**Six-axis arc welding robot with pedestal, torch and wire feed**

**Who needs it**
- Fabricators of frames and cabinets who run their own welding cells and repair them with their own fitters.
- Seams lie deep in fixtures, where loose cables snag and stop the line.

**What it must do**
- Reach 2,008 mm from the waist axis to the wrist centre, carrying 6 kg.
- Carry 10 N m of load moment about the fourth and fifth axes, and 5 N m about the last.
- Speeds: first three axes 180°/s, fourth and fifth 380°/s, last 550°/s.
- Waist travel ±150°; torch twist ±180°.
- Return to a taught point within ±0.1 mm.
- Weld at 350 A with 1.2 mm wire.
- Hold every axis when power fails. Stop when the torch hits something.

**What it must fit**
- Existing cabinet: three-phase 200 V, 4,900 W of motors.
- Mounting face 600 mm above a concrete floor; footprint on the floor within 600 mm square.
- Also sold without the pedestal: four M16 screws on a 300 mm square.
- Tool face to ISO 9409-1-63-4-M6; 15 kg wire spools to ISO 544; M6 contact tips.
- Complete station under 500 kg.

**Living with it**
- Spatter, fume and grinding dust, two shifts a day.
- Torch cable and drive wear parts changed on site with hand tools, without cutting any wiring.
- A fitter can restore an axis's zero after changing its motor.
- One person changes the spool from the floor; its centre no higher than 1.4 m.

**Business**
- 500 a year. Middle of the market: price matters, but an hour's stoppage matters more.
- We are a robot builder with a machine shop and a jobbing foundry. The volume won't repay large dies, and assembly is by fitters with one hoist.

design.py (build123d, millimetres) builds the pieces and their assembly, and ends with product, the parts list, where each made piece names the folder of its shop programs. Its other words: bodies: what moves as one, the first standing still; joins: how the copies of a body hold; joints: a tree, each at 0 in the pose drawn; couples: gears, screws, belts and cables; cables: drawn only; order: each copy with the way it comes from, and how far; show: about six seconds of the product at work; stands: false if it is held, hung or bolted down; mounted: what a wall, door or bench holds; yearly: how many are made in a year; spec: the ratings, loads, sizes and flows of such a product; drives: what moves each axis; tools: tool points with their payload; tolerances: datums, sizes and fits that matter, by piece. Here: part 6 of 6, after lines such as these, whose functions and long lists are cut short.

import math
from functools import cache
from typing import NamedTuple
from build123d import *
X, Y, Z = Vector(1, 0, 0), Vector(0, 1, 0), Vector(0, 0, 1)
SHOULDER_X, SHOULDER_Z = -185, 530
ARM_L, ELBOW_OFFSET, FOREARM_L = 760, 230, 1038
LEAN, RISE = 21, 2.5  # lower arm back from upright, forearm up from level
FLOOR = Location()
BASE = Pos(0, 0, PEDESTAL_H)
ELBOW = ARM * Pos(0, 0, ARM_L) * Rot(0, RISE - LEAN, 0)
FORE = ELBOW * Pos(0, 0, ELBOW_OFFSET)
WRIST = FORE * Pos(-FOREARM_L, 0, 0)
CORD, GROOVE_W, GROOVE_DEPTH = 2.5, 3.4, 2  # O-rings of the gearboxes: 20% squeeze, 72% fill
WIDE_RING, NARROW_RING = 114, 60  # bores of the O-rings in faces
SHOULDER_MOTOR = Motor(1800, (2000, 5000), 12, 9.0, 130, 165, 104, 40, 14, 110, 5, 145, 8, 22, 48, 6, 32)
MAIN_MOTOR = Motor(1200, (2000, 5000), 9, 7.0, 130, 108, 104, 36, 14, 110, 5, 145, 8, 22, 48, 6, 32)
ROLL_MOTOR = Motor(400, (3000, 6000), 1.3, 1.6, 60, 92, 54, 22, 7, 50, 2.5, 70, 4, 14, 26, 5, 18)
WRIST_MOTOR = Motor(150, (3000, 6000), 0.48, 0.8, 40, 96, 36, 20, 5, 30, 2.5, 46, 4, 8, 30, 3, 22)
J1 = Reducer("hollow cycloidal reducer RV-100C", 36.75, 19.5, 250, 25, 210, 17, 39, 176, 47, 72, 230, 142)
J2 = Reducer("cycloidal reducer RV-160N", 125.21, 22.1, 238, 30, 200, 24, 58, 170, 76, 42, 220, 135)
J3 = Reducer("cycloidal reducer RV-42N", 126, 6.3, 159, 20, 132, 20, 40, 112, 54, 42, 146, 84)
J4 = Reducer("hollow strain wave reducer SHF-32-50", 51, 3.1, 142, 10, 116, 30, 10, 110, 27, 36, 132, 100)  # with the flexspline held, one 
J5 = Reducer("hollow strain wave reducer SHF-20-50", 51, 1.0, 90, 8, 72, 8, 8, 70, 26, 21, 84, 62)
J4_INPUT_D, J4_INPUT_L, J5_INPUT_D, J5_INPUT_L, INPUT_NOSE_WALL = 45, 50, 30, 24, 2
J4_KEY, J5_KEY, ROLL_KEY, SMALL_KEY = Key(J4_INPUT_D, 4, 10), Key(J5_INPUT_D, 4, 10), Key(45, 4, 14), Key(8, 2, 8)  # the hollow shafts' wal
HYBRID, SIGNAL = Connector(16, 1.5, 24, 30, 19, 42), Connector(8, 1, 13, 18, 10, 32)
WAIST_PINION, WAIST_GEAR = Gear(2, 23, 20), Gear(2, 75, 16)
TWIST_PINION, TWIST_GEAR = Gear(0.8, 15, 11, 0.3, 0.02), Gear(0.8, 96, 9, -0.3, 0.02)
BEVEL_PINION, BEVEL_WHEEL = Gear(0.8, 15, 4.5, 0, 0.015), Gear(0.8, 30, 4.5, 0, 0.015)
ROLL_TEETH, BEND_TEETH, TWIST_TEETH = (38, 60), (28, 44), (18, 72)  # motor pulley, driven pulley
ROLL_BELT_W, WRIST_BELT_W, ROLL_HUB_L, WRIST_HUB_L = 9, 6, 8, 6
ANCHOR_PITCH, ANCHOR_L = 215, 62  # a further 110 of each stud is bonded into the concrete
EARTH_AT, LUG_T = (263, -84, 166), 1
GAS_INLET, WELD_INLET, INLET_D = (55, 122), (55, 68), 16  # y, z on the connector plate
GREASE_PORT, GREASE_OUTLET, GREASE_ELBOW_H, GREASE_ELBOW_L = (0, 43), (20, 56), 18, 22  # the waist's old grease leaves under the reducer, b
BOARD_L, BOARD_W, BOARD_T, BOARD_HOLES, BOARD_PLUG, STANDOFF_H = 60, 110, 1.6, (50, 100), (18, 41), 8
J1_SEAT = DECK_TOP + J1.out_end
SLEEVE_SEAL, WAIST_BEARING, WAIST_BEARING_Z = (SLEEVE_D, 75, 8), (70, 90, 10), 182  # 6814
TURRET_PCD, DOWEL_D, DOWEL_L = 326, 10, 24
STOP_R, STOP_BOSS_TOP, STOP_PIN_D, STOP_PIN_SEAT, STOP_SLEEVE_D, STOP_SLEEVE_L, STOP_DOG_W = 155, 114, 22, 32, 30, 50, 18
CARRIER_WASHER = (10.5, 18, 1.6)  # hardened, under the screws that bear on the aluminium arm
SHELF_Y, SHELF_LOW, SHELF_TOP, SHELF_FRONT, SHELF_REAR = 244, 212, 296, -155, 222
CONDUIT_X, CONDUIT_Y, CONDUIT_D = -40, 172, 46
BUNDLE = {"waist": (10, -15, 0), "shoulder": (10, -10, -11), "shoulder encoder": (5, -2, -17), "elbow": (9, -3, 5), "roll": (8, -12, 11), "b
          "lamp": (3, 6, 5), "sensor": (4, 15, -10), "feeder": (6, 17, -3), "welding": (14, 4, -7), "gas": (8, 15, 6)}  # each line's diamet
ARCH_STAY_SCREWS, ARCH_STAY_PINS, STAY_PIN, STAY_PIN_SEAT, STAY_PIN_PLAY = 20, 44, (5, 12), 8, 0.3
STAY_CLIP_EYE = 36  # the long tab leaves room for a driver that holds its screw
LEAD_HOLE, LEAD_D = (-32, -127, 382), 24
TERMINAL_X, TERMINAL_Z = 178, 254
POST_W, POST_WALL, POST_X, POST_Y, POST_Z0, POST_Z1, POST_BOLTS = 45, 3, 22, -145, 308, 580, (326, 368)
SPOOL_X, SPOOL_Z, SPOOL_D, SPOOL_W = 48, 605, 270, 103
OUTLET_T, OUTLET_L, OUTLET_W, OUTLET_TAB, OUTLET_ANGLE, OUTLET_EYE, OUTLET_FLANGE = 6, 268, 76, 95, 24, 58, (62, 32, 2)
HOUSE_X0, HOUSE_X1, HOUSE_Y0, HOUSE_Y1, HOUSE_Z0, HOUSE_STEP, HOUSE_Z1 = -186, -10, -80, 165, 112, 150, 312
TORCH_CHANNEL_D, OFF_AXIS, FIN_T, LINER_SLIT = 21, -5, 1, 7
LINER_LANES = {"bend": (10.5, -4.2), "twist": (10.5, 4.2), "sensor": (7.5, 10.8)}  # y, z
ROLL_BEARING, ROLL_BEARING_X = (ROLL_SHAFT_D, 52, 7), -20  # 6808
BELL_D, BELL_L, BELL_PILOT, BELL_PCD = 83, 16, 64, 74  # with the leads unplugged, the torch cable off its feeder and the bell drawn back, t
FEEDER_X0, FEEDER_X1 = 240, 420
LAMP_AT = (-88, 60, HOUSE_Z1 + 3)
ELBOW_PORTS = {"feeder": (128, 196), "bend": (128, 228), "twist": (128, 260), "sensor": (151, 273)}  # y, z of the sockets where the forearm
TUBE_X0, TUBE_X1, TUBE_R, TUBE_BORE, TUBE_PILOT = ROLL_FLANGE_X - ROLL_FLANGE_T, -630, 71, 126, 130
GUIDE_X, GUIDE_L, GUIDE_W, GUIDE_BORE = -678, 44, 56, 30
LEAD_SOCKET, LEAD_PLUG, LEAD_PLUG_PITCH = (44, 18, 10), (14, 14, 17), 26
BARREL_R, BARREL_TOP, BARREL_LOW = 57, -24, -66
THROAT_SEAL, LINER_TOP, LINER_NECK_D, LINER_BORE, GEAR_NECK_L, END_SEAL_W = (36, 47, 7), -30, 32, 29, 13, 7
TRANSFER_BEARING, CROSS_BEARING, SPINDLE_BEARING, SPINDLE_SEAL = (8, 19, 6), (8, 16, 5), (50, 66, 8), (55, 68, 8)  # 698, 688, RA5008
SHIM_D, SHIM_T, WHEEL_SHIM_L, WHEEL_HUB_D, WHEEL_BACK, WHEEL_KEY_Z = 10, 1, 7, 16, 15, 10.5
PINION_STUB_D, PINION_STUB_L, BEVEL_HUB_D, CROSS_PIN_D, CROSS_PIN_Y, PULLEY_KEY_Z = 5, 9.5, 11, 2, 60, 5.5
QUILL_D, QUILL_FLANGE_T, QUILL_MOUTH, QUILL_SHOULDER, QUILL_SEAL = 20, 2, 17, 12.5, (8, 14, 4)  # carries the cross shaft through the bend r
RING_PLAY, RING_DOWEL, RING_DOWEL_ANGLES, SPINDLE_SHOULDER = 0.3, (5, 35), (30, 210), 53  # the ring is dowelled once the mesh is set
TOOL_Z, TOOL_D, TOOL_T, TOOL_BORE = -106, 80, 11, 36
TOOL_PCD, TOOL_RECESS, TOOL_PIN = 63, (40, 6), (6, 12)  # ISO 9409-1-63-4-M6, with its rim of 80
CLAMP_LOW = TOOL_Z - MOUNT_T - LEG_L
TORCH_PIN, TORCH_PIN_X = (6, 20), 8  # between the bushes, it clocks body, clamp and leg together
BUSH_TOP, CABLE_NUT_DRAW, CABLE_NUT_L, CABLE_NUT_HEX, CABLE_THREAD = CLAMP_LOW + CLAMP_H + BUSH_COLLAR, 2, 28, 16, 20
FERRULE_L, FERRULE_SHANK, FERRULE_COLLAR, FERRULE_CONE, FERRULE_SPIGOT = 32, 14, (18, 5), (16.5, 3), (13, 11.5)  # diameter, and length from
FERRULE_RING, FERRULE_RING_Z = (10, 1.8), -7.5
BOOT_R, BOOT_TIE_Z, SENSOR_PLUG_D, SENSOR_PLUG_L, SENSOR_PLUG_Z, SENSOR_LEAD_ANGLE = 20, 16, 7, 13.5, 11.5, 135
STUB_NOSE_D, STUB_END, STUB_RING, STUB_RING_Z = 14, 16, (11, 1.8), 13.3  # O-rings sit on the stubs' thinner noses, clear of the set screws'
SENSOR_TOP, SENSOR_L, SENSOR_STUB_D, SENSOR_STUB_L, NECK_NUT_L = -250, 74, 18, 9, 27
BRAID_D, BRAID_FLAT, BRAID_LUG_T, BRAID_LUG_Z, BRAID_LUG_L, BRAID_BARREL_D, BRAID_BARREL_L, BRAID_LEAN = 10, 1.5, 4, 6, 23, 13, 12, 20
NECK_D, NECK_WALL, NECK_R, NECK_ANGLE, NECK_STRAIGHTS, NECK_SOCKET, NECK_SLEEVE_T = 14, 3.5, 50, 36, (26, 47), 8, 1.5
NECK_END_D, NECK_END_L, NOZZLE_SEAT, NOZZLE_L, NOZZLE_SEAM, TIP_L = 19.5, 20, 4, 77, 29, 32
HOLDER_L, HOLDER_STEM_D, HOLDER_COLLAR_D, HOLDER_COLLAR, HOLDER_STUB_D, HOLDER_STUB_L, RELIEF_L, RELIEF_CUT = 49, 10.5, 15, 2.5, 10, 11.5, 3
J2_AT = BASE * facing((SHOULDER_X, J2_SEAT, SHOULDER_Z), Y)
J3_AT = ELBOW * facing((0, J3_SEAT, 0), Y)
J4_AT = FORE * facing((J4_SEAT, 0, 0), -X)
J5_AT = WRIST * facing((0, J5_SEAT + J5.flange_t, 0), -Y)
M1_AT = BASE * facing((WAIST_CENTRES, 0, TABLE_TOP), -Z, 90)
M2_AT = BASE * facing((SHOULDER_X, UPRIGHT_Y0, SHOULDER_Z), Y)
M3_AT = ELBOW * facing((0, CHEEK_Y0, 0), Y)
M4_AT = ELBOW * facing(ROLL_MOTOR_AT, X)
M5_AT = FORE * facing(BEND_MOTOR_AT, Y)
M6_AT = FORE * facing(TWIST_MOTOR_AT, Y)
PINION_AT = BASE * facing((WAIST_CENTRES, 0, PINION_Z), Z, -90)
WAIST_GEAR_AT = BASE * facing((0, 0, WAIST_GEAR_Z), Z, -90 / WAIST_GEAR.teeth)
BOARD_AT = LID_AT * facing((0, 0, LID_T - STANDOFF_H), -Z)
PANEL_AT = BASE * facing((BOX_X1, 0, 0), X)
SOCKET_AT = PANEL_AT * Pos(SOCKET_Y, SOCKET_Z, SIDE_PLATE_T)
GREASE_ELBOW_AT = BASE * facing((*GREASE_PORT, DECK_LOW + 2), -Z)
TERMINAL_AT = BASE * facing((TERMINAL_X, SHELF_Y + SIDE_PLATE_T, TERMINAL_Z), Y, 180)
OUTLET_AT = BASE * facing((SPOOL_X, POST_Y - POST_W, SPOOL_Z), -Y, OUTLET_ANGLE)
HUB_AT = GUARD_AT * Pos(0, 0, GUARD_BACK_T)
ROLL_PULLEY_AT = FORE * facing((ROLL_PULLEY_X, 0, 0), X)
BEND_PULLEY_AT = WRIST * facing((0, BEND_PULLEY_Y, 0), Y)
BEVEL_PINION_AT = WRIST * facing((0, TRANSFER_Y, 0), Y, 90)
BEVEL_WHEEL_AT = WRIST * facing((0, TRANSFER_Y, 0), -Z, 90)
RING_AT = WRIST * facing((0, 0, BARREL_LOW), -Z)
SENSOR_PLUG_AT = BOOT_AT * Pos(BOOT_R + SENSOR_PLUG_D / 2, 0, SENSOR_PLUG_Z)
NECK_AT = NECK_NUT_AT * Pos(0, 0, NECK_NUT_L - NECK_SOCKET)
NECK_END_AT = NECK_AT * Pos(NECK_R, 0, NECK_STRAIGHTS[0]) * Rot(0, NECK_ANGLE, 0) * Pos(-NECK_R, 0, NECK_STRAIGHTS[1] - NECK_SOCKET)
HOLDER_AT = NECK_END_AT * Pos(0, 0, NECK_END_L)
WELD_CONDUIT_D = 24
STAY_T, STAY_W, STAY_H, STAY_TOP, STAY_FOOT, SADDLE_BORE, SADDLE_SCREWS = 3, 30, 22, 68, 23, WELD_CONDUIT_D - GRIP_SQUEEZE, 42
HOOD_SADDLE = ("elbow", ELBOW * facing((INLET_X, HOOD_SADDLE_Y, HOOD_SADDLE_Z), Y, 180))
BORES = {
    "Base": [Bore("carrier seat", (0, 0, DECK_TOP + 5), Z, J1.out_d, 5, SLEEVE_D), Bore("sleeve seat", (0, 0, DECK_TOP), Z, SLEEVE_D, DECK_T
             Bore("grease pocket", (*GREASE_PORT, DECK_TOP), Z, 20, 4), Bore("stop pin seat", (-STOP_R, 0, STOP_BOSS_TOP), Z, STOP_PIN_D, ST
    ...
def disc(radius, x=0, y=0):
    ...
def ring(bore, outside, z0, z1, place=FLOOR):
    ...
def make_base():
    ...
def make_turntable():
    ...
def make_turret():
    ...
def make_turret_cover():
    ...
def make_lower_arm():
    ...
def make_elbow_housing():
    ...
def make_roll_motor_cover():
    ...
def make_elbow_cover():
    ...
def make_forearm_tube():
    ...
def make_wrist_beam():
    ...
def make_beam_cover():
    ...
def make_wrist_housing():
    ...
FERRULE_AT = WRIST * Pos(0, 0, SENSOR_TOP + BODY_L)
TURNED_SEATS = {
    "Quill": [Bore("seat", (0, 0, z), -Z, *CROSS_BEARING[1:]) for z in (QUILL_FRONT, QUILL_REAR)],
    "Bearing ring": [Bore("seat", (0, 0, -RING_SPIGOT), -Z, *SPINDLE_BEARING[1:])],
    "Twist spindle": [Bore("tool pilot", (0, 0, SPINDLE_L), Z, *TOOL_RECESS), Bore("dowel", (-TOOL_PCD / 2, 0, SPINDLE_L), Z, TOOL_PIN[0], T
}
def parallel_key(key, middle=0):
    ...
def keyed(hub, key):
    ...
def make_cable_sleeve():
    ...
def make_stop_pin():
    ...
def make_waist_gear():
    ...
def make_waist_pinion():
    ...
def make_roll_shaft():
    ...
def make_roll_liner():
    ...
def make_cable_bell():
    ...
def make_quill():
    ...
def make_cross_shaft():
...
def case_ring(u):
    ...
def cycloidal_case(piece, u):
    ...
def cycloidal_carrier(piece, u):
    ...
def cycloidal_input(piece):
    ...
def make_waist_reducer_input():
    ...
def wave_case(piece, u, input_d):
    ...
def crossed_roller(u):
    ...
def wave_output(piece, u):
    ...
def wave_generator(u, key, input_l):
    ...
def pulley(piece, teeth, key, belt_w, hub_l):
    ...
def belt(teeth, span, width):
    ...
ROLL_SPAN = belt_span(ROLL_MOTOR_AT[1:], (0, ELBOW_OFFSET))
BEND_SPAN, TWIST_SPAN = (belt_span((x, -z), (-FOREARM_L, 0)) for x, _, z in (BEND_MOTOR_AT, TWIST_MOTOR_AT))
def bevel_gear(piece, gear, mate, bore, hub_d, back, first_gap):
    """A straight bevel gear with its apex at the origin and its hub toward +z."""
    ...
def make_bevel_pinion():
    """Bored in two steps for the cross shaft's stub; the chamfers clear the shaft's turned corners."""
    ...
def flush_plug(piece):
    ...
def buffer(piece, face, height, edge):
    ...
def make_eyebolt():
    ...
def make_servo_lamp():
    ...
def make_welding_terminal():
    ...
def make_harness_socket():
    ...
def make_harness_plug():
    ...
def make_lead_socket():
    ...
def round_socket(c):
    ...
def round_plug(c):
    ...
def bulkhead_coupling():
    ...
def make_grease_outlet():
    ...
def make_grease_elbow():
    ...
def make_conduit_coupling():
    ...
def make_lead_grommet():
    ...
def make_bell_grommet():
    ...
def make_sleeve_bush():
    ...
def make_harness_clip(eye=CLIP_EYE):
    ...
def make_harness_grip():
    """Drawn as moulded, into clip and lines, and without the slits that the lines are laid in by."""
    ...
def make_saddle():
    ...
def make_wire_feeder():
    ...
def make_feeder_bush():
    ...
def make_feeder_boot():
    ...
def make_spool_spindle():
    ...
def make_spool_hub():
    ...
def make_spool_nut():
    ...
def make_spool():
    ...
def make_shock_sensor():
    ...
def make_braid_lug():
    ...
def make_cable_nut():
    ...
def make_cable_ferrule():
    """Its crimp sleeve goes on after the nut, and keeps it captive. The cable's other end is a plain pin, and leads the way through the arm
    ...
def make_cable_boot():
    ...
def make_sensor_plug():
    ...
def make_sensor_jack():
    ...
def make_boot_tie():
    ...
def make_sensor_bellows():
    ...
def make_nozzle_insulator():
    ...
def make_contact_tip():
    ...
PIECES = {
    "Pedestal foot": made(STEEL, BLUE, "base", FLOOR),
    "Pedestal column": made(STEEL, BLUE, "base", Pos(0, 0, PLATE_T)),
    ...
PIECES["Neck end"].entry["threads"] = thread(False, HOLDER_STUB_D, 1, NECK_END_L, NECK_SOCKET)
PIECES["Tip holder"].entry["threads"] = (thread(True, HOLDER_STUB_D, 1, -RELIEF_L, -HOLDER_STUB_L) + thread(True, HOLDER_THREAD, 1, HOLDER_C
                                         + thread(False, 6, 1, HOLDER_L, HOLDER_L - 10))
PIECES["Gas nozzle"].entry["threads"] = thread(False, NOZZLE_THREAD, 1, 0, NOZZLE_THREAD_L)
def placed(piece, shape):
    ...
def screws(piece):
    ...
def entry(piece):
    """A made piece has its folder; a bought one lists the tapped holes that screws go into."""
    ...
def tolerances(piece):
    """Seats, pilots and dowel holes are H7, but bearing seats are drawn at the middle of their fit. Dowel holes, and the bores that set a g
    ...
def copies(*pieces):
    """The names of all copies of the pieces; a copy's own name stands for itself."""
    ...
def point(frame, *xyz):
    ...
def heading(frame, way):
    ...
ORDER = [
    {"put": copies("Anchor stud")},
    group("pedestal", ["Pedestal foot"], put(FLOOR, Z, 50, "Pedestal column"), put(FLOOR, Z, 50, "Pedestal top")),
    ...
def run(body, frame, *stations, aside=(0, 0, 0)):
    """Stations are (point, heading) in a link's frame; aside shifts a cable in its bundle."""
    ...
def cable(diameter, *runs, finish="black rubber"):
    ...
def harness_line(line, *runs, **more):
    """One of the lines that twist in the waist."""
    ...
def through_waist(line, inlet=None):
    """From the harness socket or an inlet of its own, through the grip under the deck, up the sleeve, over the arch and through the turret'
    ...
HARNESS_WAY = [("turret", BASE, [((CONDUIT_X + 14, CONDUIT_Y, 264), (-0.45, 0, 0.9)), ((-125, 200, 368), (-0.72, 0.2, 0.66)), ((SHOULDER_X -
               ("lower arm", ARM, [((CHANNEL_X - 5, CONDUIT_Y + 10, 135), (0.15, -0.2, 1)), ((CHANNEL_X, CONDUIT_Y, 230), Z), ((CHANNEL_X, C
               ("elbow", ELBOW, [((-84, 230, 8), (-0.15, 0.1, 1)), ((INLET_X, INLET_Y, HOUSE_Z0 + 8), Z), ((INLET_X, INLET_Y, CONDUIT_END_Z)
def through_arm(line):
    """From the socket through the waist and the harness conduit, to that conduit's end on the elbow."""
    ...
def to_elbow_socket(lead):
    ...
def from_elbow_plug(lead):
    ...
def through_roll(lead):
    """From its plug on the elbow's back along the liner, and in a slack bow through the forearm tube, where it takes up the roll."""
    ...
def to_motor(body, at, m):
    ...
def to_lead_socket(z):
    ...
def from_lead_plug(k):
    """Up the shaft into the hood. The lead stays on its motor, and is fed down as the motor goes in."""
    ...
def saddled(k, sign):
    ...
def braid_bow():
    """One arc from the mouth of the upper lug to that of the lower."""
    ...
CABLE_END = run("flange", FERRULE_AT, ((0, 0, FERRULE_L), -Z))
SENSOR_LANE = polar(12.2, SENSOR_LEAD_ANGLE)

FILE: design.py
WIRE_START = run("turret", OUTLET_AT, ((OUTLET_L + 40, 0, OUTLET_EYE), X), ((OUTLET_L + 270, 22, OUTLET_EYE), (1, -0.2, 0)))
WIRE_END = run("elbow", ELBOW, ((695, 0, 172), (-1, 0, 0.75)), ((FEEDER_X1 + 40, 0, ELBOW_OFFSET), -X))
CABLES = [
    cable(22, run("base", SOCKET_AT, ((0, 0, 124), Z)), run("base", FLOOR, ((525, -40, 590), (-0.1, 0.1, -1)), ((380, 20, 150), (-0.1, 0.1, -1)), ((480, 130, 11), (0.7, 0.7, 0)))),
    cable(4, run("base", BOARD_AT, ((*BOARD_PLUG, BOARD_T), Z)), run("base", SOCKET_AT, ((0, 18, -18), Z))),
    cable(4, run("base", BASE, (Vector(EARTH_AT) + (0, 4, 3), (0, 1, 0.4))), run("base", SOCKET_AT, ((-12, 14, -18), Z)), finish="#8db52a plastic"),  # protective earth
    harness_line("waist", through_waist("waist"), run("turret", M1_AT, (motor_socket(MAIN_MOTOR) + (-7, 29, 0), -Y))),
    *[harness_line(line, through_waist(line), run("turret", BASE, ((23 + z, -60 - 2 * z, 322 + z), (-0.2, 0, 1)), *[(Vector(LEAD_HOLE) + (0, depth, z), -Y) for depth in (15, -8)], ((LEAD_HOLE[0], y, 425), (-0.2, 0, 1))),
            run("turret", M2_AT, (socket(SHOULDER_MOTOR), -X)), finish=finish)
      for line, socket, z, y, finish in (("shoulder", motor_socket, -3, -175, "black rubber"), ("shoulder encoder", encoder_socket, 5.5, -168, "#77787c plastic"))],
    cable(CONDUIT_D, *[run(body, frame, *stations) for body, frame, stations in HARNESS_WAY], finish="black plastic"),
    harness_line("elbow", through_arm("elbow"), run("elbow", ELBOW, ((-80, 160, 186), (-0.7, -1, 0)), ((-92, 40, 181), -Y), ((-98, -36, 135), -Z), ((-82, -34, 78), (0.1, 0, -1)), ((-80, -75, 40), -Y), ((-45, -130, 66), (1, -0.4, 0.3)),
          ((62, -136, 66), (1, 0.2, -0.1)), ((116, -112, 32), (0, 0.3, -1))), to_motor("elbow", M3_AT, MAIN_MOTOR)),
    harness_line("roll", through_arm("roll"), run("elbow", ELBOW, ((-60, 147, 185), (-0.35, -1, 0)), ((-102, 40, 188), -Y), ((-104, -36, 156), (-0.3, 0, -1))), run("elbow", M4_AT, (motor_socket(ROLL_MOTOR), (-0.6, -0.3, -1)))),
    harness_line("lamp", through_arm("lamp"), run("elbow", ELBOW, ((-82, 150, 212), (-0.3, -1, 0.3)), ((*LAMP_AT[:2], LAMP_AT[2] - 18), Z))),
    *[harness_line(lead, through_arm(lead), to_elbow_socket(lead)) for lead in ELBOW_PORTS],
    *[cable(BUNDLE[lead][0], through_roll(lead), to_lead_socket(LINER_LANES[lead][1])) for lead in ("bend", "twist")],
    cable(BUNDLE["bend"][0], from_lead_plug(0), run("forearm", FORE, ((-699, 33, 63), (-0.15, -1, 0))), to_motor("forearm", M5_AT, WRIST_MOTOR)),
    cable(BUNDLE["twist"][0], from_lead_plug(1), run("forearm", FORE, ((-662, 47, 76), (0.1, -0.65, 0.75))), run("forearm", M6_AT, (motor_socket(WRIST_MOTOR) + (-0.5, 0, 6), -Z))),
    cable(BUNDLE["sensor"][0], through_roll("sensor"), run("forearm", FORE, ((GUIDE_X + GUIDE_L / 2, 12.5, 0), -X), ((GUIDE_X - GUIDE_L / 2, 12.5, 0), -X), ((-930, 15, 52), (-1, 0, 0.15))),
          run("wrist", WRIST, ((*SENSOR_LANE, BARREL_TOP), -Z)), run("flange", WRIST, ((*SENSOR_LANE, TOOL_Z - 9), -Z)), run("flange", SENSOR_PLUG_AT, ((0, 0, SENSOR_PLUG_L), -Z)), finish="#b9b4aa plastic"),
    cable(BUNDLE["sensor"][0], run("flange", SENSOR_PLUG_AT, ((0, 0, -SENSOR_PLUG_L), -Z)),
          run("flange", WRIST, ((-18, 23.5, BUSH_TOP - 4), -Z), ((-18, 23.5, CLAMP_LOW - 10), -Z), ((-11.5, 15, SENSOR_TOP - 18), (0.4, -0.5, -0.7))), finish="#b9b4aa plastic"),  # the sensor's own pigtail
    cable(BUNDLE["feeder"][0], from_elbow_plug("feeder"), run("elbow", ELBOW, ((135, 55, 176), (1, -1, -0.1)), ((FEEDER_X0, 0, 170), X))),
    harness_line("welding", through_waist("welding", WELD_INLET), run("turret", BASE, ((20, 80, 262), (1, 0.8, 0.2)), ((TERMINAL_X, SHELF_Y - 13, TERMINAL_Z), Y))),
    harness_line("gas", through_waist("gas", GAS_INLET), run("turret", BASE, ((-10, 90, 262), (1, 0.5, 0.2)), ((TERMINAL_X, SHELF_Y - 13, TERMINAL_Z), Y)), finish="clear"),
    cable(16, run("base", PANEL_AT, ((*WELD_INLET, 33), Z)), run("base", FLOOR, ((440, 30, 560), (0, -0.1, -1)), ((400, 110, 130), (0, 0.4, -1)), ((440, 230, 8), (0.5, 1, 0)))),
    cable(8, run("base", PANEL_AT, ((*GAS_INLET, 33), Z)), run("base", FLOOR, ((470, -110, 735), (0, -1, -0.3)), ((450, -240, 580), -Z), ((430, -40, 410), (0, 1, -0.4)), ((380, 240, 4), (0.3, 1, 0))), finish="clear"),
    cable(WELD_CONDUIT_D, run("turret", TERMINAL_AT, ((40, 0, 42), X)), saddled(0, 1), run("turret", BASE, ((SHOULDER_X - 28, 320, SHOULDER_Z - 80), (-0.15, 0, 1))), saddled(1, 1), saddled(2, 1),
          run("elbow", ELBOW, ((-50, 300, -10), (-0.1, 0, 1))), run(*HOOD_SADDLE, ((0, 0, SADDLE_BORE / 2), Y)), saddled(3, 1),
          run("elbow", ELBOW, ((28, 196, 312), (1, -0.2, 0)), ((112, 130, 240), (0.4, -0.7, -0.7)), ((FEEDER_X0, 16, 190), X)), finish="#2b2b30 plastic"),
    cable(20, run("elbow", FORE, ((FEEDER_X0 - 50, 0, 0), -X), ((60, 0, 0), -X), ((HOUSE_X1 + BELL_L + 3, OFF_AXIS, 0), -X), ((TUBE_X0 - 10, OFF_AXIS, 0), -X)),
          run("forearm", FORE, ((GUIDE_X - 10, 0, 0), -X), ((-850, 0, 36), (-1, 0, 0.36)), ((-965, 0, 64), -X)),
          run("wrist", WRIST, ((0, 0, BARREL_TOP), -Z)), CABLE_END),
    cable(BRAID_D, braid_bow(), finish="#8a8680 plastic"),  # sleeved copper braid, 50 mm2
    cable(4, CABLE_END, run("flange", NECK_AT, ((0, 0, NECK_STRAIGHTS[0]), Z)),
          run("flange", NECK_END_AT, ((0, 0, NECK_SOCKET - NECK_STRAIGHTS[1]), Z), ((0, 0, NECK_END_L + HOLDER_L - 7), Z)), finish="steel"),  # the torch cable's liner guides the wire on to the tip
    cable(12, WIRE_START, run("turret", BASE, ((825, -240, 530), (0.15, 0.1, -1)), ((770, -170, 335), (-1, 0.7, 0))), run("elbow", ELBOW, ((752, -10, -60), Z)), WIRE_END, finish="#17369c plastic"),
    *[cable(22, way, finish="black plastic") for way in (WIRE_START, WIRE_END)],  # bend guards of the wire conduit
    cable(1.2, run("turret", OUTLET_AT, ((55, -109, OUTLET_EYE), (1, 0.5, 0)), ((OUTLET_L - 16, 0, OUTLET_EYE), X)), finish="copper"),
    cable(8, run("base", GREASE_ELBOW_AT, ((GREASE_ELBOW_L, 0, GREASE_ELBOW_H), X)), run("base", BASE, ((90, GREASE_PORT[1], 34), X), ((205, 38, 42), X)), run("base", PANEL_AT, ((*GREASE_OUTLET, -12), Z)), finish="clear"),  # waist grease
]


def hinge(name, on_body, moves, frame, axis=Z, **more):
    return {"name": name, "type": "hinge", "on": on_body, "moves": moves, "at": point(frame), "axis": heading(frame, axis), **more}


def couple(follows, drive, follower, driver, **more):
    return {"follows": follows, "drive": drive, "between": [f"{follower}-1", f"{driver}-1"], **more}


def drive(joint, motor, copy, rated, peak, speed, **more):
    return {"joint": joint, "by": [f"{motor} stator-{copy}", f"{motor} rotor-{copy}"], "rated": rated, "peak": peak, "speed": speed, "brake": True, **more}


if __name__ == "__main__":
    assembly = Compound(children=[
        *placed("Pedestal foot", make_pedestal_foot()),  # Pedestal foot
        *placed("Pedestal column", make_pedestal_column()),  # Pedestal column
        *placed("Pedestal top", make_pedestal_top()),  # Pedestal top
        *placed("Anchor stud", ring(0, 12, -ANCHOR_L, 0)),  # Anchor stud
        *placed("Anchor washer", ring(13, 24, 0, 2.5)),  # Anchor washer
        *placed("Anchor nut", make_anchor_nut()),  # Anchor nut
        *placed("Foot dowel", dowel(DOWEL_D, DOWEL_L)),  # Foot dowel
        *placed("Foot diamond pin", diamond_pin(DOWEL_D, DOWEL_L)),  # Foot diamond pin
        *placed("Base", make_base()),  # Base
        *placed("Stop pin", make_stop_pin()),  # Stop pin
        *placed("Stop sleeve", ring(STOP_PIN_D - 0.5, STOP_SLEEVE_D, 0, STOP_SLEEVE_L)),  # Stop sleeve
        *placed("Foot washer", ring(17, 30, 0, 3)),  # Foot washer
        *placed("Cable sleeve", make_cable_sleeve()),  # Cable sleeve
        *placed("Sleeve bush", make_sleeve_bush()),  # Sleeve bush
        *placed("Box lid", make_box_lid()),  # Box lid
        *placed("Board standoff", ring(3, 4.2, 0, STANDOFF_H)),  # Board standoff
        *placed("Battery board", make_battery_board()),  # Battery board
        *placed("Connector plate", make_connector_plate()),  # Connector plate
        *placed("Harness socket", make_harness_socket()),  # Harness socket
        *placed("Harness plug", make_harness_plug()),  # Harness plug
        *placed("Gas inlet", bulkhead_coupling()),  # Gas inlet
        *placed("Welding inlet", bulkhead_coupling()),  # Welding inlet
        *placed("Grease outlet", make_grease_outlet()),  # Grease outlet
        *placed("Grease elbow", make_grease_elbow()),  # Grease elbow
        *placed("Earth lug", ring(5.3, 9.5, 0, LUG_T)),  # Earth lug
        *placed("Coupling nut", plate("Coupling nut", hexagon(24), 8, [(INLET_D, 0, 0)])),  # Coupling nut
        *placed("Waist reducer case", cycloidal_case("Waist reducer case", J1)),  # Waist reducer case
        *placed("Waist reducer carrier", cycloidal_carrier("Waist reducer carrier", J1)),  # Waist reducer carrier
        *placed("Waist reducer bearing", main_bearing(J1)),  # Waist reducer bearing
        *placed("Waist reducer seal", output_seal(J1)),  # Waist reducer seal
        *placed("Waist reducer input", make_waist_reducer_input()),  # Waist reducer input
        *placed("Waist gear", make_waist_gear()),  # Waist gear
        *placed("Waist bearing inner ring", ball_race(WAIST_BEARING, inner=True)),  # Waist bearing inner ring
        *placed("Waist bearing outer ring", ball_race(WAIST_BEARING, inner=False)),  # Waist bearing outer ring
        *placed("Waist pinion", make_waist_pinion()),  # Waist pinion
        *placed("Turntable", make_turntable()),  # Turntable
        *placed("Sleeve seal", lip_seal(*SLEEVE_SEAL)),  # Sleeve seal
        *placed("Turret dowel", dowel(DOWEL_D, DOWEL_L)),  # Turret dowel
        *placed("Turret diamond pin", diamond_pin(DOWEL_D, DOWEL_L)),  # Turret diamond pin
        *placed("Shoulder motor stator", motor_stator(SHOULDER_MOTOR)),  # Shoulder motor stator
        *placed("Shoulder motor rotor", motor_rotor("Shoulder motor rotor", SHOULDER_MOTOR)),  # Shoulder motor rotor
        *placed("Shoulder motor brake", motor_brake(SHOULDER_MOTOR)),  # Shoulder motor brake
        *placed("Shoulder motor encoder", motor_encoder(SHOULDER_MOTOR)),  # Shoulder motor encoder
        *placed("Turret", make_turret()),  # Turret
        *placed("Turret cover", make_turret_cover()),  # Turret cover
        *placed("Turret side plate", make_turret_side_plate()),  # Turret side plate
        *placed("Lead grommet", make_lead_grommet()),  # Lead grommet
        *placed("Lifting bracket", make_lifting_bracket()),  # Lifting bracket
        *placed("Shoulder reducer case", cycloidal_case("Shoulder reducer case", J2)),  # Shoulder reducer case
        *placed("Shoulder reducer carrier", cycloidal_carrier("Shoulder reducer carrier", J2)),  # Shoulder reducer carrier
        *placed("Shoulder reducer bearing", main_bearing(J2)),  # Shoulder reducer bearing
        *placed("Shoulder reducer seal", output_seal(J2)),  # Shoulder reducer seal
        *placed("Shoulder reducer input", cycloidal_input("Shoulder reducer input")),  # Shoulder reducer input
        *placed("Lower arm", make_lower_arm()),  # Lower arm
        *placed("Carrier washer", ring(*CARRIER_WASHER[:2], 0, CARRIER_WASHER[2])),  # Carrier washer
        *placed("Harness cover", make_harness_cover()),  # Harness cover
        *placed("Arm pad", make_arm_pad()),  # Arm pad
        *placed("Limit dog", make_limit_dog()),  # Limit dog
        *placed("Conduit stay", make_conduit_stay()),  # Conduit stay
        *placed("Conduit saddle", make_saddle()),  # Conduit saddle
        *placed("Elbow reducer case", cycloidal_case("Elbow reducer case", J3)),  # Elbow reducer case
        *placed("Elbow reducer carrier", cycloidal_carrier("Elbow reducer carrier", J3)),  # Elbow reducer carrier
        *placed("Elbow reducer bearing", main_bearing(J3)),  # Elbow reducer bearing
        *placed("Elbow reducer seal", output_seal(J3)),  # Elbow reducer seal
        *placed("Elbow reducer input", cycloidal_input("Elbow reducer input")),  # Elbow reducer input
        *placed("Main motor stator", motor_stator(MAIN_MOTOR)),  # Main motor stator
        *placed("Main motor rotor", motor_rotor("Main motor rotor", MAIN_MOTOR)),  # Main motor rotor
        *placed("Main motor brake", motor_brake(MAIN_MOTOR)),  # Main motor brake
        *placed("Main motor encoder", motor_encoder(MAIN_MOTOR)),  # Main motor encoder
        *placed("Elbow housing", make_elbow_housing()),  # Elbow housing
        *placed("Elbow cover", make_elbow_cover()),  # Elbow cover
        *placed("Elbow socket", round_socket(HYBRID)),  # Elbow socket
        *placed("Elbow socket nut", plate("Elbow socket nut", hexagon(HYBRID.nut_af), HYBRID.thread / 2, [(HYBRID.thread, 0, 0)])),  # Elbow socket nut
        *placed("Elbow plug", round_plug(HYBRID)),  # Elbow plug
        *placed("Signal socket", round_socket(SIGNAL)),  # Signal socket
        *placed("Signal socket nut", plate("Signal socket nut", hexagon(SIGNAL.nut_af), SIGNAL.thread / 2, [(SIGNAL.thread, 0, 0)])),  # Signal socket nut
        *placed("Signal plug", round_plug(SIGNAL)),  # Signal plug
        *placed("Roll motor cover", make_roll_motor_cover()),  # Roll motor cover
        *placed("Roll motor stator", motor_stator(ROLL_MOTOR)),  # Roll motor stator
        *placed("Roll motor rotor", motor_rotor("Roll motor rotor", ROLL_MOTOR)),  # Roll motor rotor
        *placed("Roll motor brake", motor_brake(ROLL_MOTOR)),  # Roll motor brake
        *placed("Roll motor encoder", motor_encoder(ROLL_MOTOR)),  # Roll motor encoder
        *placed("Roll motor bracket", make_roll_motor_bracket()),  # Roll motor bracket
        *placed("Roll motor pulley", pulley("Roll motor pulley", ROLL_TEETH[0], ROLL_MOTOR.key, ROLL_BELT_W, ROLL_HUB_L)),  # Roll motor pulley
        *placed("Roll belt", belt(ROLL_TEETH, ROLL_SPAN, ROLL_BELT_W)),  # Roll belt
        *placed("Roll pulley", pulley("Roll pulley", ROLL_TEETH[1], ROLL_KEY, ROLL_BELT_W, ROLL_HUB_L)),  # Roll pulley
        *placed("Roll shaft", make_roll_shaft()),  # Roll shaft
        *placed("Roll bearing inner ring", ball_race(ROLL_BEARING, inner=True)),  # Roll bearing inner ring
        *placed("Roll bearing outer ring", ball_race(ROLL_BEARING, inner=False)),  # Roll bearing outer ring
        *placed("Cable bell", make_cable_bell()),  # Cable bell
        *placed("Bell grommet", make_bell_grommet()),  # Bell grommet
        *placed("Roll reducer case", wave_case("Roll reducer case", J4, J4_INPUT_D)),  # Roll reducer case
        *placed("Roll reducer bearing", crossed_roller(J4)),  # Roll reducer bearing
        *placed("Roll reducer output", wave_output("Roll reducer output", J4)),  # Roll reducer output
        *placed("Roll reducer wave generator", wave_generator(J4, J4_KEY, J4_INPUT_L)),  # Roll reducer wave generator
        *placed("Roll flange", make_roll_flange()),  # Roll flange
        *placed("Roll liner", make_roll_liner()),  # Roll liner
        *placed("Forearm tube", make_forearm_tube()),  # Forearm tube
        *placed("Tube cover", make_tube_cover()),  # Tube cover
        *placed("Beam dowel", dowel(6, 16)),  # Beam dowel
        *placed("Beam diamond pin", diamond_pin(6, 16)),  # Beam diamond pin
        *placed("Wrist beam", make_wrist_beam()),  # Wrist beam
        *placed("Beam cover", make_beam_cover()),  # Beam cover
        *placed("Beam hatch", make_beam_hatch()),  # Beam hatch
        *placed("Lead socket", make_lead_socket()),  # Lead socket
        *placed("Lead plug", plate("Lead plug", centred(*LEAD_PLUG[:2], 1), LEAD_PLUG[2])),  # Lead plug
        *placed("Cable guide", make_cable_guide()),  # Cable guide
        *placed("Wrist motor stator", motor_stator(WRIST_MOTOR)),  # Wrist motor stator
        *placed("Wrist motor rotor", motor_rotor("Wrist motor rotor", WRIST_MOTOR)),  # Wrist motor rotor
        *placed("Wrist motor brake", motor_brake(WRIST_MOTOR)),  # Wrist motor brake
        *placed("Wrist motor encoder", motor_encoder(WRIST_MOTOR)),  # Wrist motor encoder
        *placed("Wrist motor plate", make_wrist_motor_plate()),  # Wrist motor plate
        *placed("Bend motor pulley", pulley("Bend motor pulley", BEND_TEETH[0], WRIST_MOTOR.key, WRIST_BELT_W, WRIST_HUB_L)),  # Bend motor pulley
        *placed("Bend belt", belt(BEND_TEETH, BEND_SPAN, WRIST_BELT_W)),  # Bend belt
        *placed("Bend pulley", pulley("Bend pulley", BEND_TEETH[1], J5_KEY, WRIST_BELT_W, WRIST_HUB_L)),  # Bend pulley
        *placed("Bend reducer case", wave_case("Bend reducer case", J5, J5_INPUT_D)),  # Bend reducer case
        *placed("Bend reducer bearing", crossed_roller(J5)),  # Bend reducer bearing
        *placed("Bend reducer output", wave_output("Bend reducer output", J5)),  # Bend reducer output
        *placed("Bend reducer wave generator", wave_generator(J5, J5_KEY, J5_INPUT_L)),  # Bend reducer wave generator
        *placed("Twist motor pulley", pulley("Twist motor pulley", TWIST_TEETH[0], WRIST_MOTOR.key, WRIST_BELT_W, WRIST_HUB_L)),  # Twist motor pulley
        *placed("Twist belt", belt(TWIST_TEETH, TWIST_SPAN, WRIST_BELT_W)),  # Twist belt
        *placed("Twist pulley", pulley("Twist pulley", TWIST_TEETH[1], SMALL_KEY, WRIST_BELT_W, WRIST_HUB_L)),  # Twist pulley
        *placed("Quill", make_quill()),  # Quill
        *placed("Quill seal", lip_seal(*QUILL_SEAL)),  # Quill seal
        *placed("Cross shaft", make_cross_shaft()),  # Cross shaft
        *placed("Cross shim", ring(CROSS_BEARING[0] + 0.1, SHIM_D, 0, SHIM_T)),  # Cross shim
        *placed("Wheel shim", ring(TRANSFER_BEARING[0] + 0.1, SHIM_D, 0, WHEEL_SHIM_L)),  # Wheel shim
        *placed("Pinion pin", ring(0, CROSS_PIN_D, 0.5 - BEVEL_HUB_D, -0.5)),  # Pinion pin
        *placed("Shaft key", parallel_key(SMALL_KEY)),  # Shaft key
        *placed("Roll key", parallel_key(ROLL_KEY)),  # Roll key
        *placed("Cross bearing inner ring", ball_race(CROSS_BEARING, inner=True)),  # Cross bearing inner ring
        *placed("Cross bearing outer ring", ball_race(CROSS_BEARING, inner=False)),  # Cross bearing outer ring

        *placed("Bevel pinion", make_bevel_pinion()),  # Bevel pinion
        *placed("Bevel wheel", keyed(bevel_gear("Bevel wheel", BEVEL_WHEEL, BEVEL_PINION, TRANSFER_BEARING[0], WHEEL_HUB_D, WHEEL_BACK, 180 / BEVEL_WHEEL.teeth), SMALL_KEY)),  # Bevel wheel
        *placed("Wrist housing", make_wrist_housing()),  # Wrist housing
        *placed("Wrist cap", make_wrist_cap()),  # Wrist cap
        *placed("Transfer shaft", make_transfer_shaft()),  # Transfer shaft
        *placed("Transfer bearing inner ring", ball_race(TRANSFER_BEARING, inner=True)),  # Transfer bearing inner ring
        *placed("Transfer bearing outer ring", ball_race(TRANSFER_BEARING, inner=False)),  # Transfer bearing outer ring
        *placed("Bearing spacer", make_bearing_spacer()),  # Bearing spacer
        *placed("Bearing keeper", make_bearing_keeper()),  # Bearing keeper
        *placed("End seal", make_end_seal()),  # End seal
        *placed("Ring dowel", dowel(*RING_DOWEL)),  # Ring dowel
        *placed("Bearing ring", make_bearing_ring()),  # Bearing ring
        *placed("Spindle bearing inner ring", ball_race(SPINDLE_BEARING, inner=True)),  # Spindle bearing inner ring
        *placed("Spindle bearing outer ring", ball_race(SPINDLE_BEARING, inner=False)),  # Spindle bearing outer ring
        *placed("Bearing retainer", make_bearing_retainer()),  # Bearing retainer
        *placed("Spindle seal", lip_seal(*SPINDLE_SEAL)),  # Spindle seal
        *placed("Twist spindle", make_twist_spindle()),  # Twist spindle
        *placed("Twist gear", make_twist_gear()),  # Twist gear
        *placed("Spindle liner", make_spindle_liner()),  # Spindle liner
        *placed("Torch mount", make_torch_mount()),  # Torch mount
        *placed("Torch leg", make_torch_leg()),  # Torch leg
        *placed("Torch clamp", make_torch_clamp()),  # Torch clamp
        *placed("Torch body", make_torch_body()),  # Torch body
        *placed("Mount pin", diamond_pin(*TOOL_PIN)),  # Mount pin
        *placed("Torch pin", dowel(*TORCH_PIN)),  # Torch pin
        *placed("Cable nut", make_cable_nut()),  # Cable nut
        *placed("Cable boot", make_cable_boot()),  # Cable boot
        *placed("Cable ferrule", make_cable_ferrule()),  # Cable ferrule
        *placed("Ferrule O-ring", o_ring(*FERRULE_RING)),  # Ferrule O-ring
        *placed("Sensor plug", make_sensor_plug()),  # Sensor plug
        *placed("Sensor jack", make_sensor_jack()),  # Sensor jack
        *placed("Boot tie", make_boot_tie()),  # Boot tie
        *placed("Braid lug", make_braid_lug()),  # Braid lug
        *placed("Shock sensor", make_shock_sensor()),  # Shock sensor
        *placed("Sensor bellows", make_sensor_bellows()),  # Sensor bellows
        *placed("Neck nut", make_neck_nut()),  # Neck nut
        *placed("Torch neck", make_torch_neck()),  # Torch neck
        *placed("Neck sleeve", neck_tube(NECK_D + 2 * NECK_SLEEVE_T, NECK_SLEEVE_T, NECK_SOCKET)),  # Neck sleeve
        *placed("Neck end", make_neck_end()),  # Neck end
        *placed("Tip holder", make_tip_holder()),  # Tip holder
        *placed("Contact tip", make_contact_tip()),  # Contact tip
        *placed("Gas nozzle", make_gas_nozzle()),  # Gas nozzle
        *placed("Feeder bracket", make_feeder_bracket()),  # Feeder bracket
        *placed("Feeder shelf", make_feeder_shelf()),  # Feeder shelf
        *placed("Feeder insulator", make_feeder_insulator()),  # Feeder insulator
        *placed("Wire feeder", make_wire_feeder()),  # Wire feeder
        *placed("Feeder boot", make_feeder_boot()),  # Feeder boot
        *placed("Spool post", make_spool_post()),  # Spool post
        *placed("Post spacer", ring(10.5, 22, 0, POST_W - 2 * POST_WALL)),  # Post spacer
        *placed("Outlet arm", make_outlet_arm()),  # Outlet arm
        *placed("Conduit coupling", make_conduit_coupling()),  # Conduit coupling
        *placed("Coupling flange", plate("Coupling flange", centred(*OUTLET_FLANGE[:2], 15), OUTLET_FLANGE[2], [(INLET_D + 0.5, 0, 0)])),  # Coupling flange
        *placed("Guard back", make_guard_back()),  # Guard back
        *placed("Guard band", make_guard_band()),  # Guard band
        *placed("Spool spindle", make_spool_spindle()),  # Spool spindle
        *placed("Spool hub", make_spool_hub()),  # Spool hub
        *placed("Spool", make_spool()),  # Spool
        *placed("Welding wire", ring(144, 244, 7, SPOOL_W - 7)),  # Welding wire
        *placed("Spool nut", make_spool_nut()),  # Spool nut
        *placed("Waist case O-ring", o_ring(case_ring(J1))),  # Waist case O-ring
        *placed("Shoulder case O-ring", o_ring(case_ring(J2))),  # Shoulder case O-ring
        *placed("Elbow case O-ring", o_ring(case_ring(J3))),  # Elbow case O-ring
        *placed("Waist motor O-ring", o_ring(MAIN_MOTOR.pilot_d - 2 * CORD)),  # Waist motor O-ring
        *placed("Face O-ring", o_ring(WIDE_RING)),  # Face O-ring
        *placed("Elbow carrier O-ring", o_ring(NARROW_RING)),  # Elbow carrier O-ring
        *placed("Sensor O-ring", o_ring(*STUB_RING)),  # Sensor O-ring
        *placed("Throat seal", lip_seal(*THROAT_SEAL)),  # Throat seal
        *placed("Torch bush", make_torch_bush()),  # Torch bush
        *placed("Nozzle insulator", make_nozzle_insulator()),  # Nozzle insulator
        *placed("Feeder bush", make_feeder_bush()),  # Feeder bush
        *placed("Harness clip", make_harness_clip()),  # Harness clip
        *placed("Harness grip", make_harness_grip()),  # Harness grip
        *placed("Harness stay", make_harness_stay()),  # Harness stay
        *placed("Stay clip", make_harness_clip(STAY_CLIP_EYE)),  # Stay clip
        *placed("Stay pin", dowel(*STAY_PIN)),  # Stay pin
        *placed("Cover nut", clinch_nut()),  # Cover nut
        *placed("Stay nut", clinch_nut()),  # Stay nut
        *placed("Shoulder buffer", buffer("Shoulder buffer", hexagon(45, 8), 24, 3)),  # Shoulder buffer
        *placed("Elbow buffer", buffer("Elbow buffer", disc(20), 22, 4)),  # Elbow buffer
        *placed("Wrist buffer", buffer("Wrist buffer", disc(12), 11, 2.4)),  # Wrist buffer
        *placed("Eyebolt", make_eyebolt()),  # Eyebolt
        *placed("Near eyebolt", make_eyebolt()),  # Near eyebolt
        *placed("Welding terminal", make_welding_terminal()),  # Welding terminal
        *placed("Servo lamp", make_servo_lamp()),  # Servo lamp
        *screws("Foot bolt"),  # Foot bolt
        *screws("Lid screw"),  # Lid screw
        *screws("Board screw"),  # Board screw
        *screws("Earth screw"),  # Earth screw
        *screws("Tooling plug"),  # Tooling plug
        *screws("Turret clip screw"),  # Turret clip screw
        *screws("Arm clip screw"),  # Arm clip screw
        *screws("Elbow clip screw"),  # Elbow clip screw
        *screws("Panel screw"),  # Panel screw
        *screws("Socket screw"),  # Socket screw
        *screws("Waist carrier screw"),  # Waist carrier screw
        *screws("Waist case screw"),  # Waist case screw
        *screws("Waist gear screw"),  # Waist gear screw
        *screws("Waist motor screw"),  # Waist motor screw
        *screws("Turret screw"),  # Turret screw
        *screws("Waist grease plug"),  # Waist grease plug
        *screws("Turret cover screw"),  # Turret cover screw
        *screws("Side plate screw"),  # Side plate screw
        *screws("Shoulder case screw"),  # Shoulder case screw
        *screws("Shoulder motor screw"),  # Shoulder motor screw
        *screws("Shoulder input screw"),  # Shoulder input screw
        *screws("Shoulder grease plug"),  # Shoulder grease plug
        *screws("Shoulder carrier screw"),  # Shoulder carrier screw
        *screws("Hub grease plug"),  # Hub grease plug
        *screws("Harness cover screw"),  # Harness cover screw
        *screws("Pad screw"),  # Pad screw
        *screws("Dog screw"),  # Dog screw
        *screws("Elbow carrier screw"),  # Elbow carrier screw
        *screws("Elbow case screw"),  # Elbow case screw
        *screws("Elbow motor screw"),  # Elbow motor screw
        *screws("Elbow input screw"),  # Elbow input screw
        *screws("Roll case screw"),  # Roll case screw
        *screws("Roll motor screw"),  # Roll motor screw
        *screws("Roll bracket screw"),  # Roll bracket screw
        *screws("Bell screw"),  # Bell screw
        *screws("Bulge screw"),  # Bulge screw
        *screws("Bulge tab screw"),  # Bulge tab screw
        *screws("Elbow cover screw"),  # Elbow cover screw
        *placed("Hood plug", flush_plug("Hood plug")),  # Hood plug
        *screws("Feeder bracket screw"),  # Feeder bracket screw
        *screws("Shelf screw"),  # Shelf screw
        *screws("Feeder screw"),  # Feeder screw
        *screws("Roll output screw"),  # Roll output screw
        *screws("Tube bolt"),  # Tube bolt
        *screws("Beam bolt"),  # Beam bolt
        *screws("Beam back bolt"),  # Beam back bolt
        *screws("Tube cover screw"),  # Tube cover screw
        *screws("Guide screw"),  # Guide screw
        *screws("Hatch screw"),  # Hatch screw
        *screws("Wrist motor screw"),  # Wrist motor screw
        *screws("Motor plate screw"),  # Motor plate screw
        *screws("Bend case screw"),  # Bend case screw
        *screws("Beam cover screw"),  # Beam cover screw
        *screws("Bend output screw"),  # Bend output screw
        *screws("Cap screw"),  # Cap screw
        *screws("Ring screw"),  # Ring screw
        *screws("Retainer screw"),  # Retainer screw
        *screws("Twist gear screw"),  # Twist gear screw
        *screws("Mount screw"),  # Mount screw
        *screws("Leg screw"),  # Leg screw
        *screws("Clamp foot screw"),  # Clamp foot screw
        *screws("Clamp screw"),  # Clamp screw
        *screws("Post bolt"),  # Post bolt
        *screws("Hub screw"),  # Hub screw
        *screws("Turret stay screw"),  # Turret stay screw
        *screws("Arm stay screw"),  # Arm stay screw
        *screws("Elbow stay screw"),  # Elbow stay screw
        *screws("Saddle screw"),  # Saddle screw
        *screws("Hood saddle screw"),  # Hood saddle screw
        *screws("Base clip screw"),  # Base clip screw
        *screws("Harness stay screw"),  # Harness stay screw
        *screws("Stay clip screw"),  # Stay clip screw
        *screws("Skirt plug"),  # Skirt plug
        *screws("Front plug"),  # Front plug
        *screws("Barrel plug"),  # Barrel plug
        *placed("Disc plug", flush_plug("Disc plug")),  # Disc plug
        *screws("Elbow grease plug"),  # Elbow grease plug
        *screws("Lead socket screw"),  # Lead socket screw
        *screws("Keeper screw"),  # Keeper screw
        *screws("Upper braid screw"),  # Upper braid screw
        *screws("Lower braid screw"),  # Lower braid screw
        *screws("Pinion set screw"),  # Pinion set screw
        *screws("Roll shaft set screw"),  # Roll shaft set screw
        *screws("Roll pulley set screw"),  # Roll pulley set screw
        *screws("Roll driver set screw"),  # Roll driver set screw
        *screws("Bend pulley set screw"),  # Bend pulley set screw
        *screws("Bend driver set screw"),  # Bend driver set screw
        *screws("Twist pulley set screw"),  # Twist pulley set screw
        *screws("Twist driver set screw"),  # Twist driver set screw
        *screws("Bevel wheel set screw"),  # Bevel wheel set screw
        *screws("Sensor set screw"),  # Sensor set screw
        *screws("Neck set screw"),  # Neck set screw
    ])

product = {
    "name": "Six-axis arc welding robot arm",
    "yearly": 500,
    "pieces": {piece: entry(piece) for piece in PIECES},
    "bodies": {body: [name for piece, p in PIECES.items() for name, (b, _) in zip(copies(piece), p.copies) if b == body] for body in dict.fromkeys(b for p in PIECES.values() for b, _ in p.copies)},
    "joins": [[a, b, how] for first, second, how in (
        ("Pedestal foot", "Pedestal column", "weld"), ("Pedestal top", "Pedestal column", "weld"), ("Outlet arm", "Spool post", "weld"),  # MAG fillets
        ("Neck nut", "Torch neck", "solder"), ("Neck end", "Torch neck", "solder"),  # silver brazed with a flame
        ("Guard band", "Guard back", "glue"), ("Cable sleeve", "Base", "press"), ("Board standoff", "Box lid", "press"), ("Feeder boot", "Wire feeder", "press"),
        ("Lead grommet", "Turret", "press"), ("Spindle liner", "Twist spindle", "press"), ("Roll liner", "Cable bell", "press"),
        ("Bell grommet", "Cable bell", "press"),  # its groove also grips the lip from both sides
        ("Turret dowel", "Turntable", "press"), ("Turret diamond pin", "Turntable", "press"), ("Beam dowel", "Forearm tube", "press"), ("Beam diamond pin", "Forearm tube", "press"),
        ("Sleeve seal", "Turntable", "press"), ("Spindle seal", "Bearing ring", "press"), ("Throat seal", "Wrist housing", "press"), ("End seal", "Wrist housing", "press"),
        ("Cover nut", "Harness cover", "press"), *[(nut, f"Conduit stay-{k // 2 + 1}", "press") for k, nut in enumerate(copies("Stay nut"))],  # these nuts and the standoffs clinch as they are pressed
        ("Waist bearing inner ring", "Waist gear", "press"),
        ("Roll bearing inner ring", "Roll shaft", "press"), ("Cross bearing inner ring-1", "Cross shaft", "press"), ("Transfer bearing inner ring", "Transfer shaft", "press"),
        ("Cross bearing inner ring-2", "Cross shaft", "glue"), ("Quill seal", "Quill", "press"), ("Pinion pin", "Cross shaft", "press"), ("Pinion pin", "Bevel pinion", "press"),
        ("Ring dowel", "Bearing ring", "press"), ("Mount pin", "Torch mount", "press"), ("Torch pin", "Torch clamp", "press"), ("Sleeve bush", "Cable sleeve", "press"),
        ("Foot dowel", "Pedestal top", "press"), ("Foot diamond pin", "Pedestal top", "press"), ("Stop pin", "Base", "press"), ("Stop sleeve", "Stop pin", "press"), ("Stay pin", "Turntable", "press"),
        ("Torch bush", "Torch clamp", "clamp"), ("Harness grip-1", "Harness clip-4", "clamp"), ("Harness grip-2", "Stay clip", "clamp"), ("Boot tie", "Cable boot", "tie"), ("Boot tie", "Sensor plug", "tie"),
    ) for a in copies(first) for b in copies(second)],
    "joints": [
        hinge("waist", "base", "turret", BASE * Pos(0, 0, J1_SEAT), range=[-170, 170]),
        hinge("shoulder", "turret", "lower arm", J2_AT, range=[-155 - LEAN, 100 - LEAN]),
        hinge("elbow", "lower arm", "elbow", J3_AT, range=[-80 + LEAN - RISE, 105 + LEAN - RISE]),
        # Roll and twist have no hard stops: the controller limits them, and keeps the wrist and torch off pedestal and turret.
        hinge("roll", "elbow", "forearm", J4_AT, range=[-155, 155]),
        hinge("bend", "forearm", "wrist", J5_AT, -Z, range=[-45, 225]),
        hinge("twist", "wrist", "flange", RING_AT, range=[-205, 205]),
        *[hinge(body, carrier, body, at) for body, carrier, at in (
            ("waist gear", "turret", WAIST_GEAR_AT), ("waist rotor", "turret", PINION_AT), ("shoulder rotor", "turret", M2_AT), ("elbow rotor", "elbow", M3_AT),
            ("roll shaft", "elbow", ROLL_PULLEY_AT), ("roll rotor", "elbow", M4_AT), ("bend input", "forearm", BEND_PULLEY_AT), ("bend rotor", "forearm", M5_AT),
            ("transfer shaft", "wrist", BEVEL_WHEEL_AT), ("cross shaft", "wrist", BEVEL_PINION_AT), ("twist rotor", "forearm", M6_AT))],
        hinge("spool", "turret", "spool", HUB_AT, holds_by=["Spool hub-1", "Spool spindle-1"]),
    ],
    "couples": [
        couple("waist gear", "waist", "Waist reducer input", "Waist reducer carrier", ratio=-J1.ratio, unit=True),
        couple("waist rotor", "waist gear", "Waist pinion", "Waist gear", ratio=-WAIST_GEAR.teeth / WAIST_PINION.teeth),
        couple("shoulder rotor", "shoulder", "Shoulder reducer input", "Shoulder reducer carrier", ratio=J2.ratio, unit=True),
        couple("elbow rotor", "elbow", "Elbow reducer input", "Elbow reducer carrier", ratio=-J3.ratio, unit=True),
        couple("roll shaft", "roll", "Roll reducer wave generator", "Roll reducer output", ratio=-J4.ratio, unit=True),
        couple("roll rotor", "roll shaft", "Roll motor pulley", "Roll pulley", belt="Roll belt-1"),
        couple("bend input", "bend", "Bend reducer wave generator", "Bend reducer output", ratio=J5.ratio, unit=True),
        couple("bend rotor", "bend input", "Bend motor pulley", "Bend pulley", belt="Bend belt-1"),
        couple("transfer shaft", "twist", "Transfer shaft", "Twist gear", ratio=-TWIST_GEAR.teeth / TWIST_PINION.teeth),
        couple("cross shaft", "transfer shaft", "Bevel pinion", "Bevel wheel", ratio=-BEVEL_WHEEL.teeth / BEVEL_PINION.teeth),
        couple("twist rotor", "cross shaft", "Twist motor pulley", "Twist pulley", belt="Twist belt-1"),
    ],
    "drives": [
        drive("waist", "Main motor", 2, 520, 1550, 225),  # 5.7 N m x 119.8 x 0.8 gives 550; 4490 rpm
        drive("shoulder", "Shoulder motor", 1, 910, 2500, 205),  # 8.6 N m x 125.21 x 0.85; 4280 rpm
        drive("elbow", "Main motor", 1, 410, 1000, 220),  # the reducer's rating, of 610 from the motor; 4620 rpm
        drive("roll", "Roll motor", 1, 35, 105, 430),  # (1.27 N m x 60 / 38, less 0.85 for the seals) x 51 x 0.85 gives 50; 5770 rpm
        drive("bend", "Wrist motor", 1, 17, 52, 430),  # (0.48 N m x 44 / 28, less 0.36 for the seals) x 51 x 0.85; 5740 rpm
        drive("twist", "Wrist motor", 2, 13, 16, 630, **{"with": "bend"}),  # what gears and transfer bearings bear, of 0.48 N m x 51.2 x 0.8; 5380 rpm
    ],
    "tools": [{"on": "Twist spindle-1", "at": point(WRIST, 0, 0, TOOL_Z), "payload_kg": 6}],
    "tolerances": {piece: tolerances(piece) for piece in BORES | TURNED_SEATS} | {"together": [["Bearing ring", "Wrist housing"]]},
    "cables": CABLES,
    "order": ORDER,
    "show": [{"move": {"waist": -25, "shoulder": -48, "elbow": 8, "roll": 25, "bend": 55, "twist": -105}, "seconds": 1.5},
             {"move": {"waist": 25, "shoulder": -48, "elbow": 8, "roll": -25, "bend": 55, "twist": 105, "spool": 120}, "seconds": 3, "steady": True},
             {"move": {"waist": 0, "shoulder": 0, "elbow": 0, "roll": 0, "bend": 0, "twist": 0}, "seconds": 1.5}],
    "stands": False,
    "mounted": copies("Pedestal foot", "Anchor stud"),
    "spec": {"grams": 277000 + 100000 + 33000, "volts": 200, "watts": SHOULDER_MOTOR.watts + 2 * MAIN_MOTOR.watts + ROLL_MOTOR.watts + 2 * WRIST_MOTOR.watts,
             "flows": [{"of": "shielding gas", "bar": 0.2, "in": point(FERRULE_AT, 0, 0, FERRULE_L - 3), "out": point(HOLDER_AT, 5, 0, NOZZLE_SEAT + NOZZLE_L - 3), "bore": 1.2}]},
}
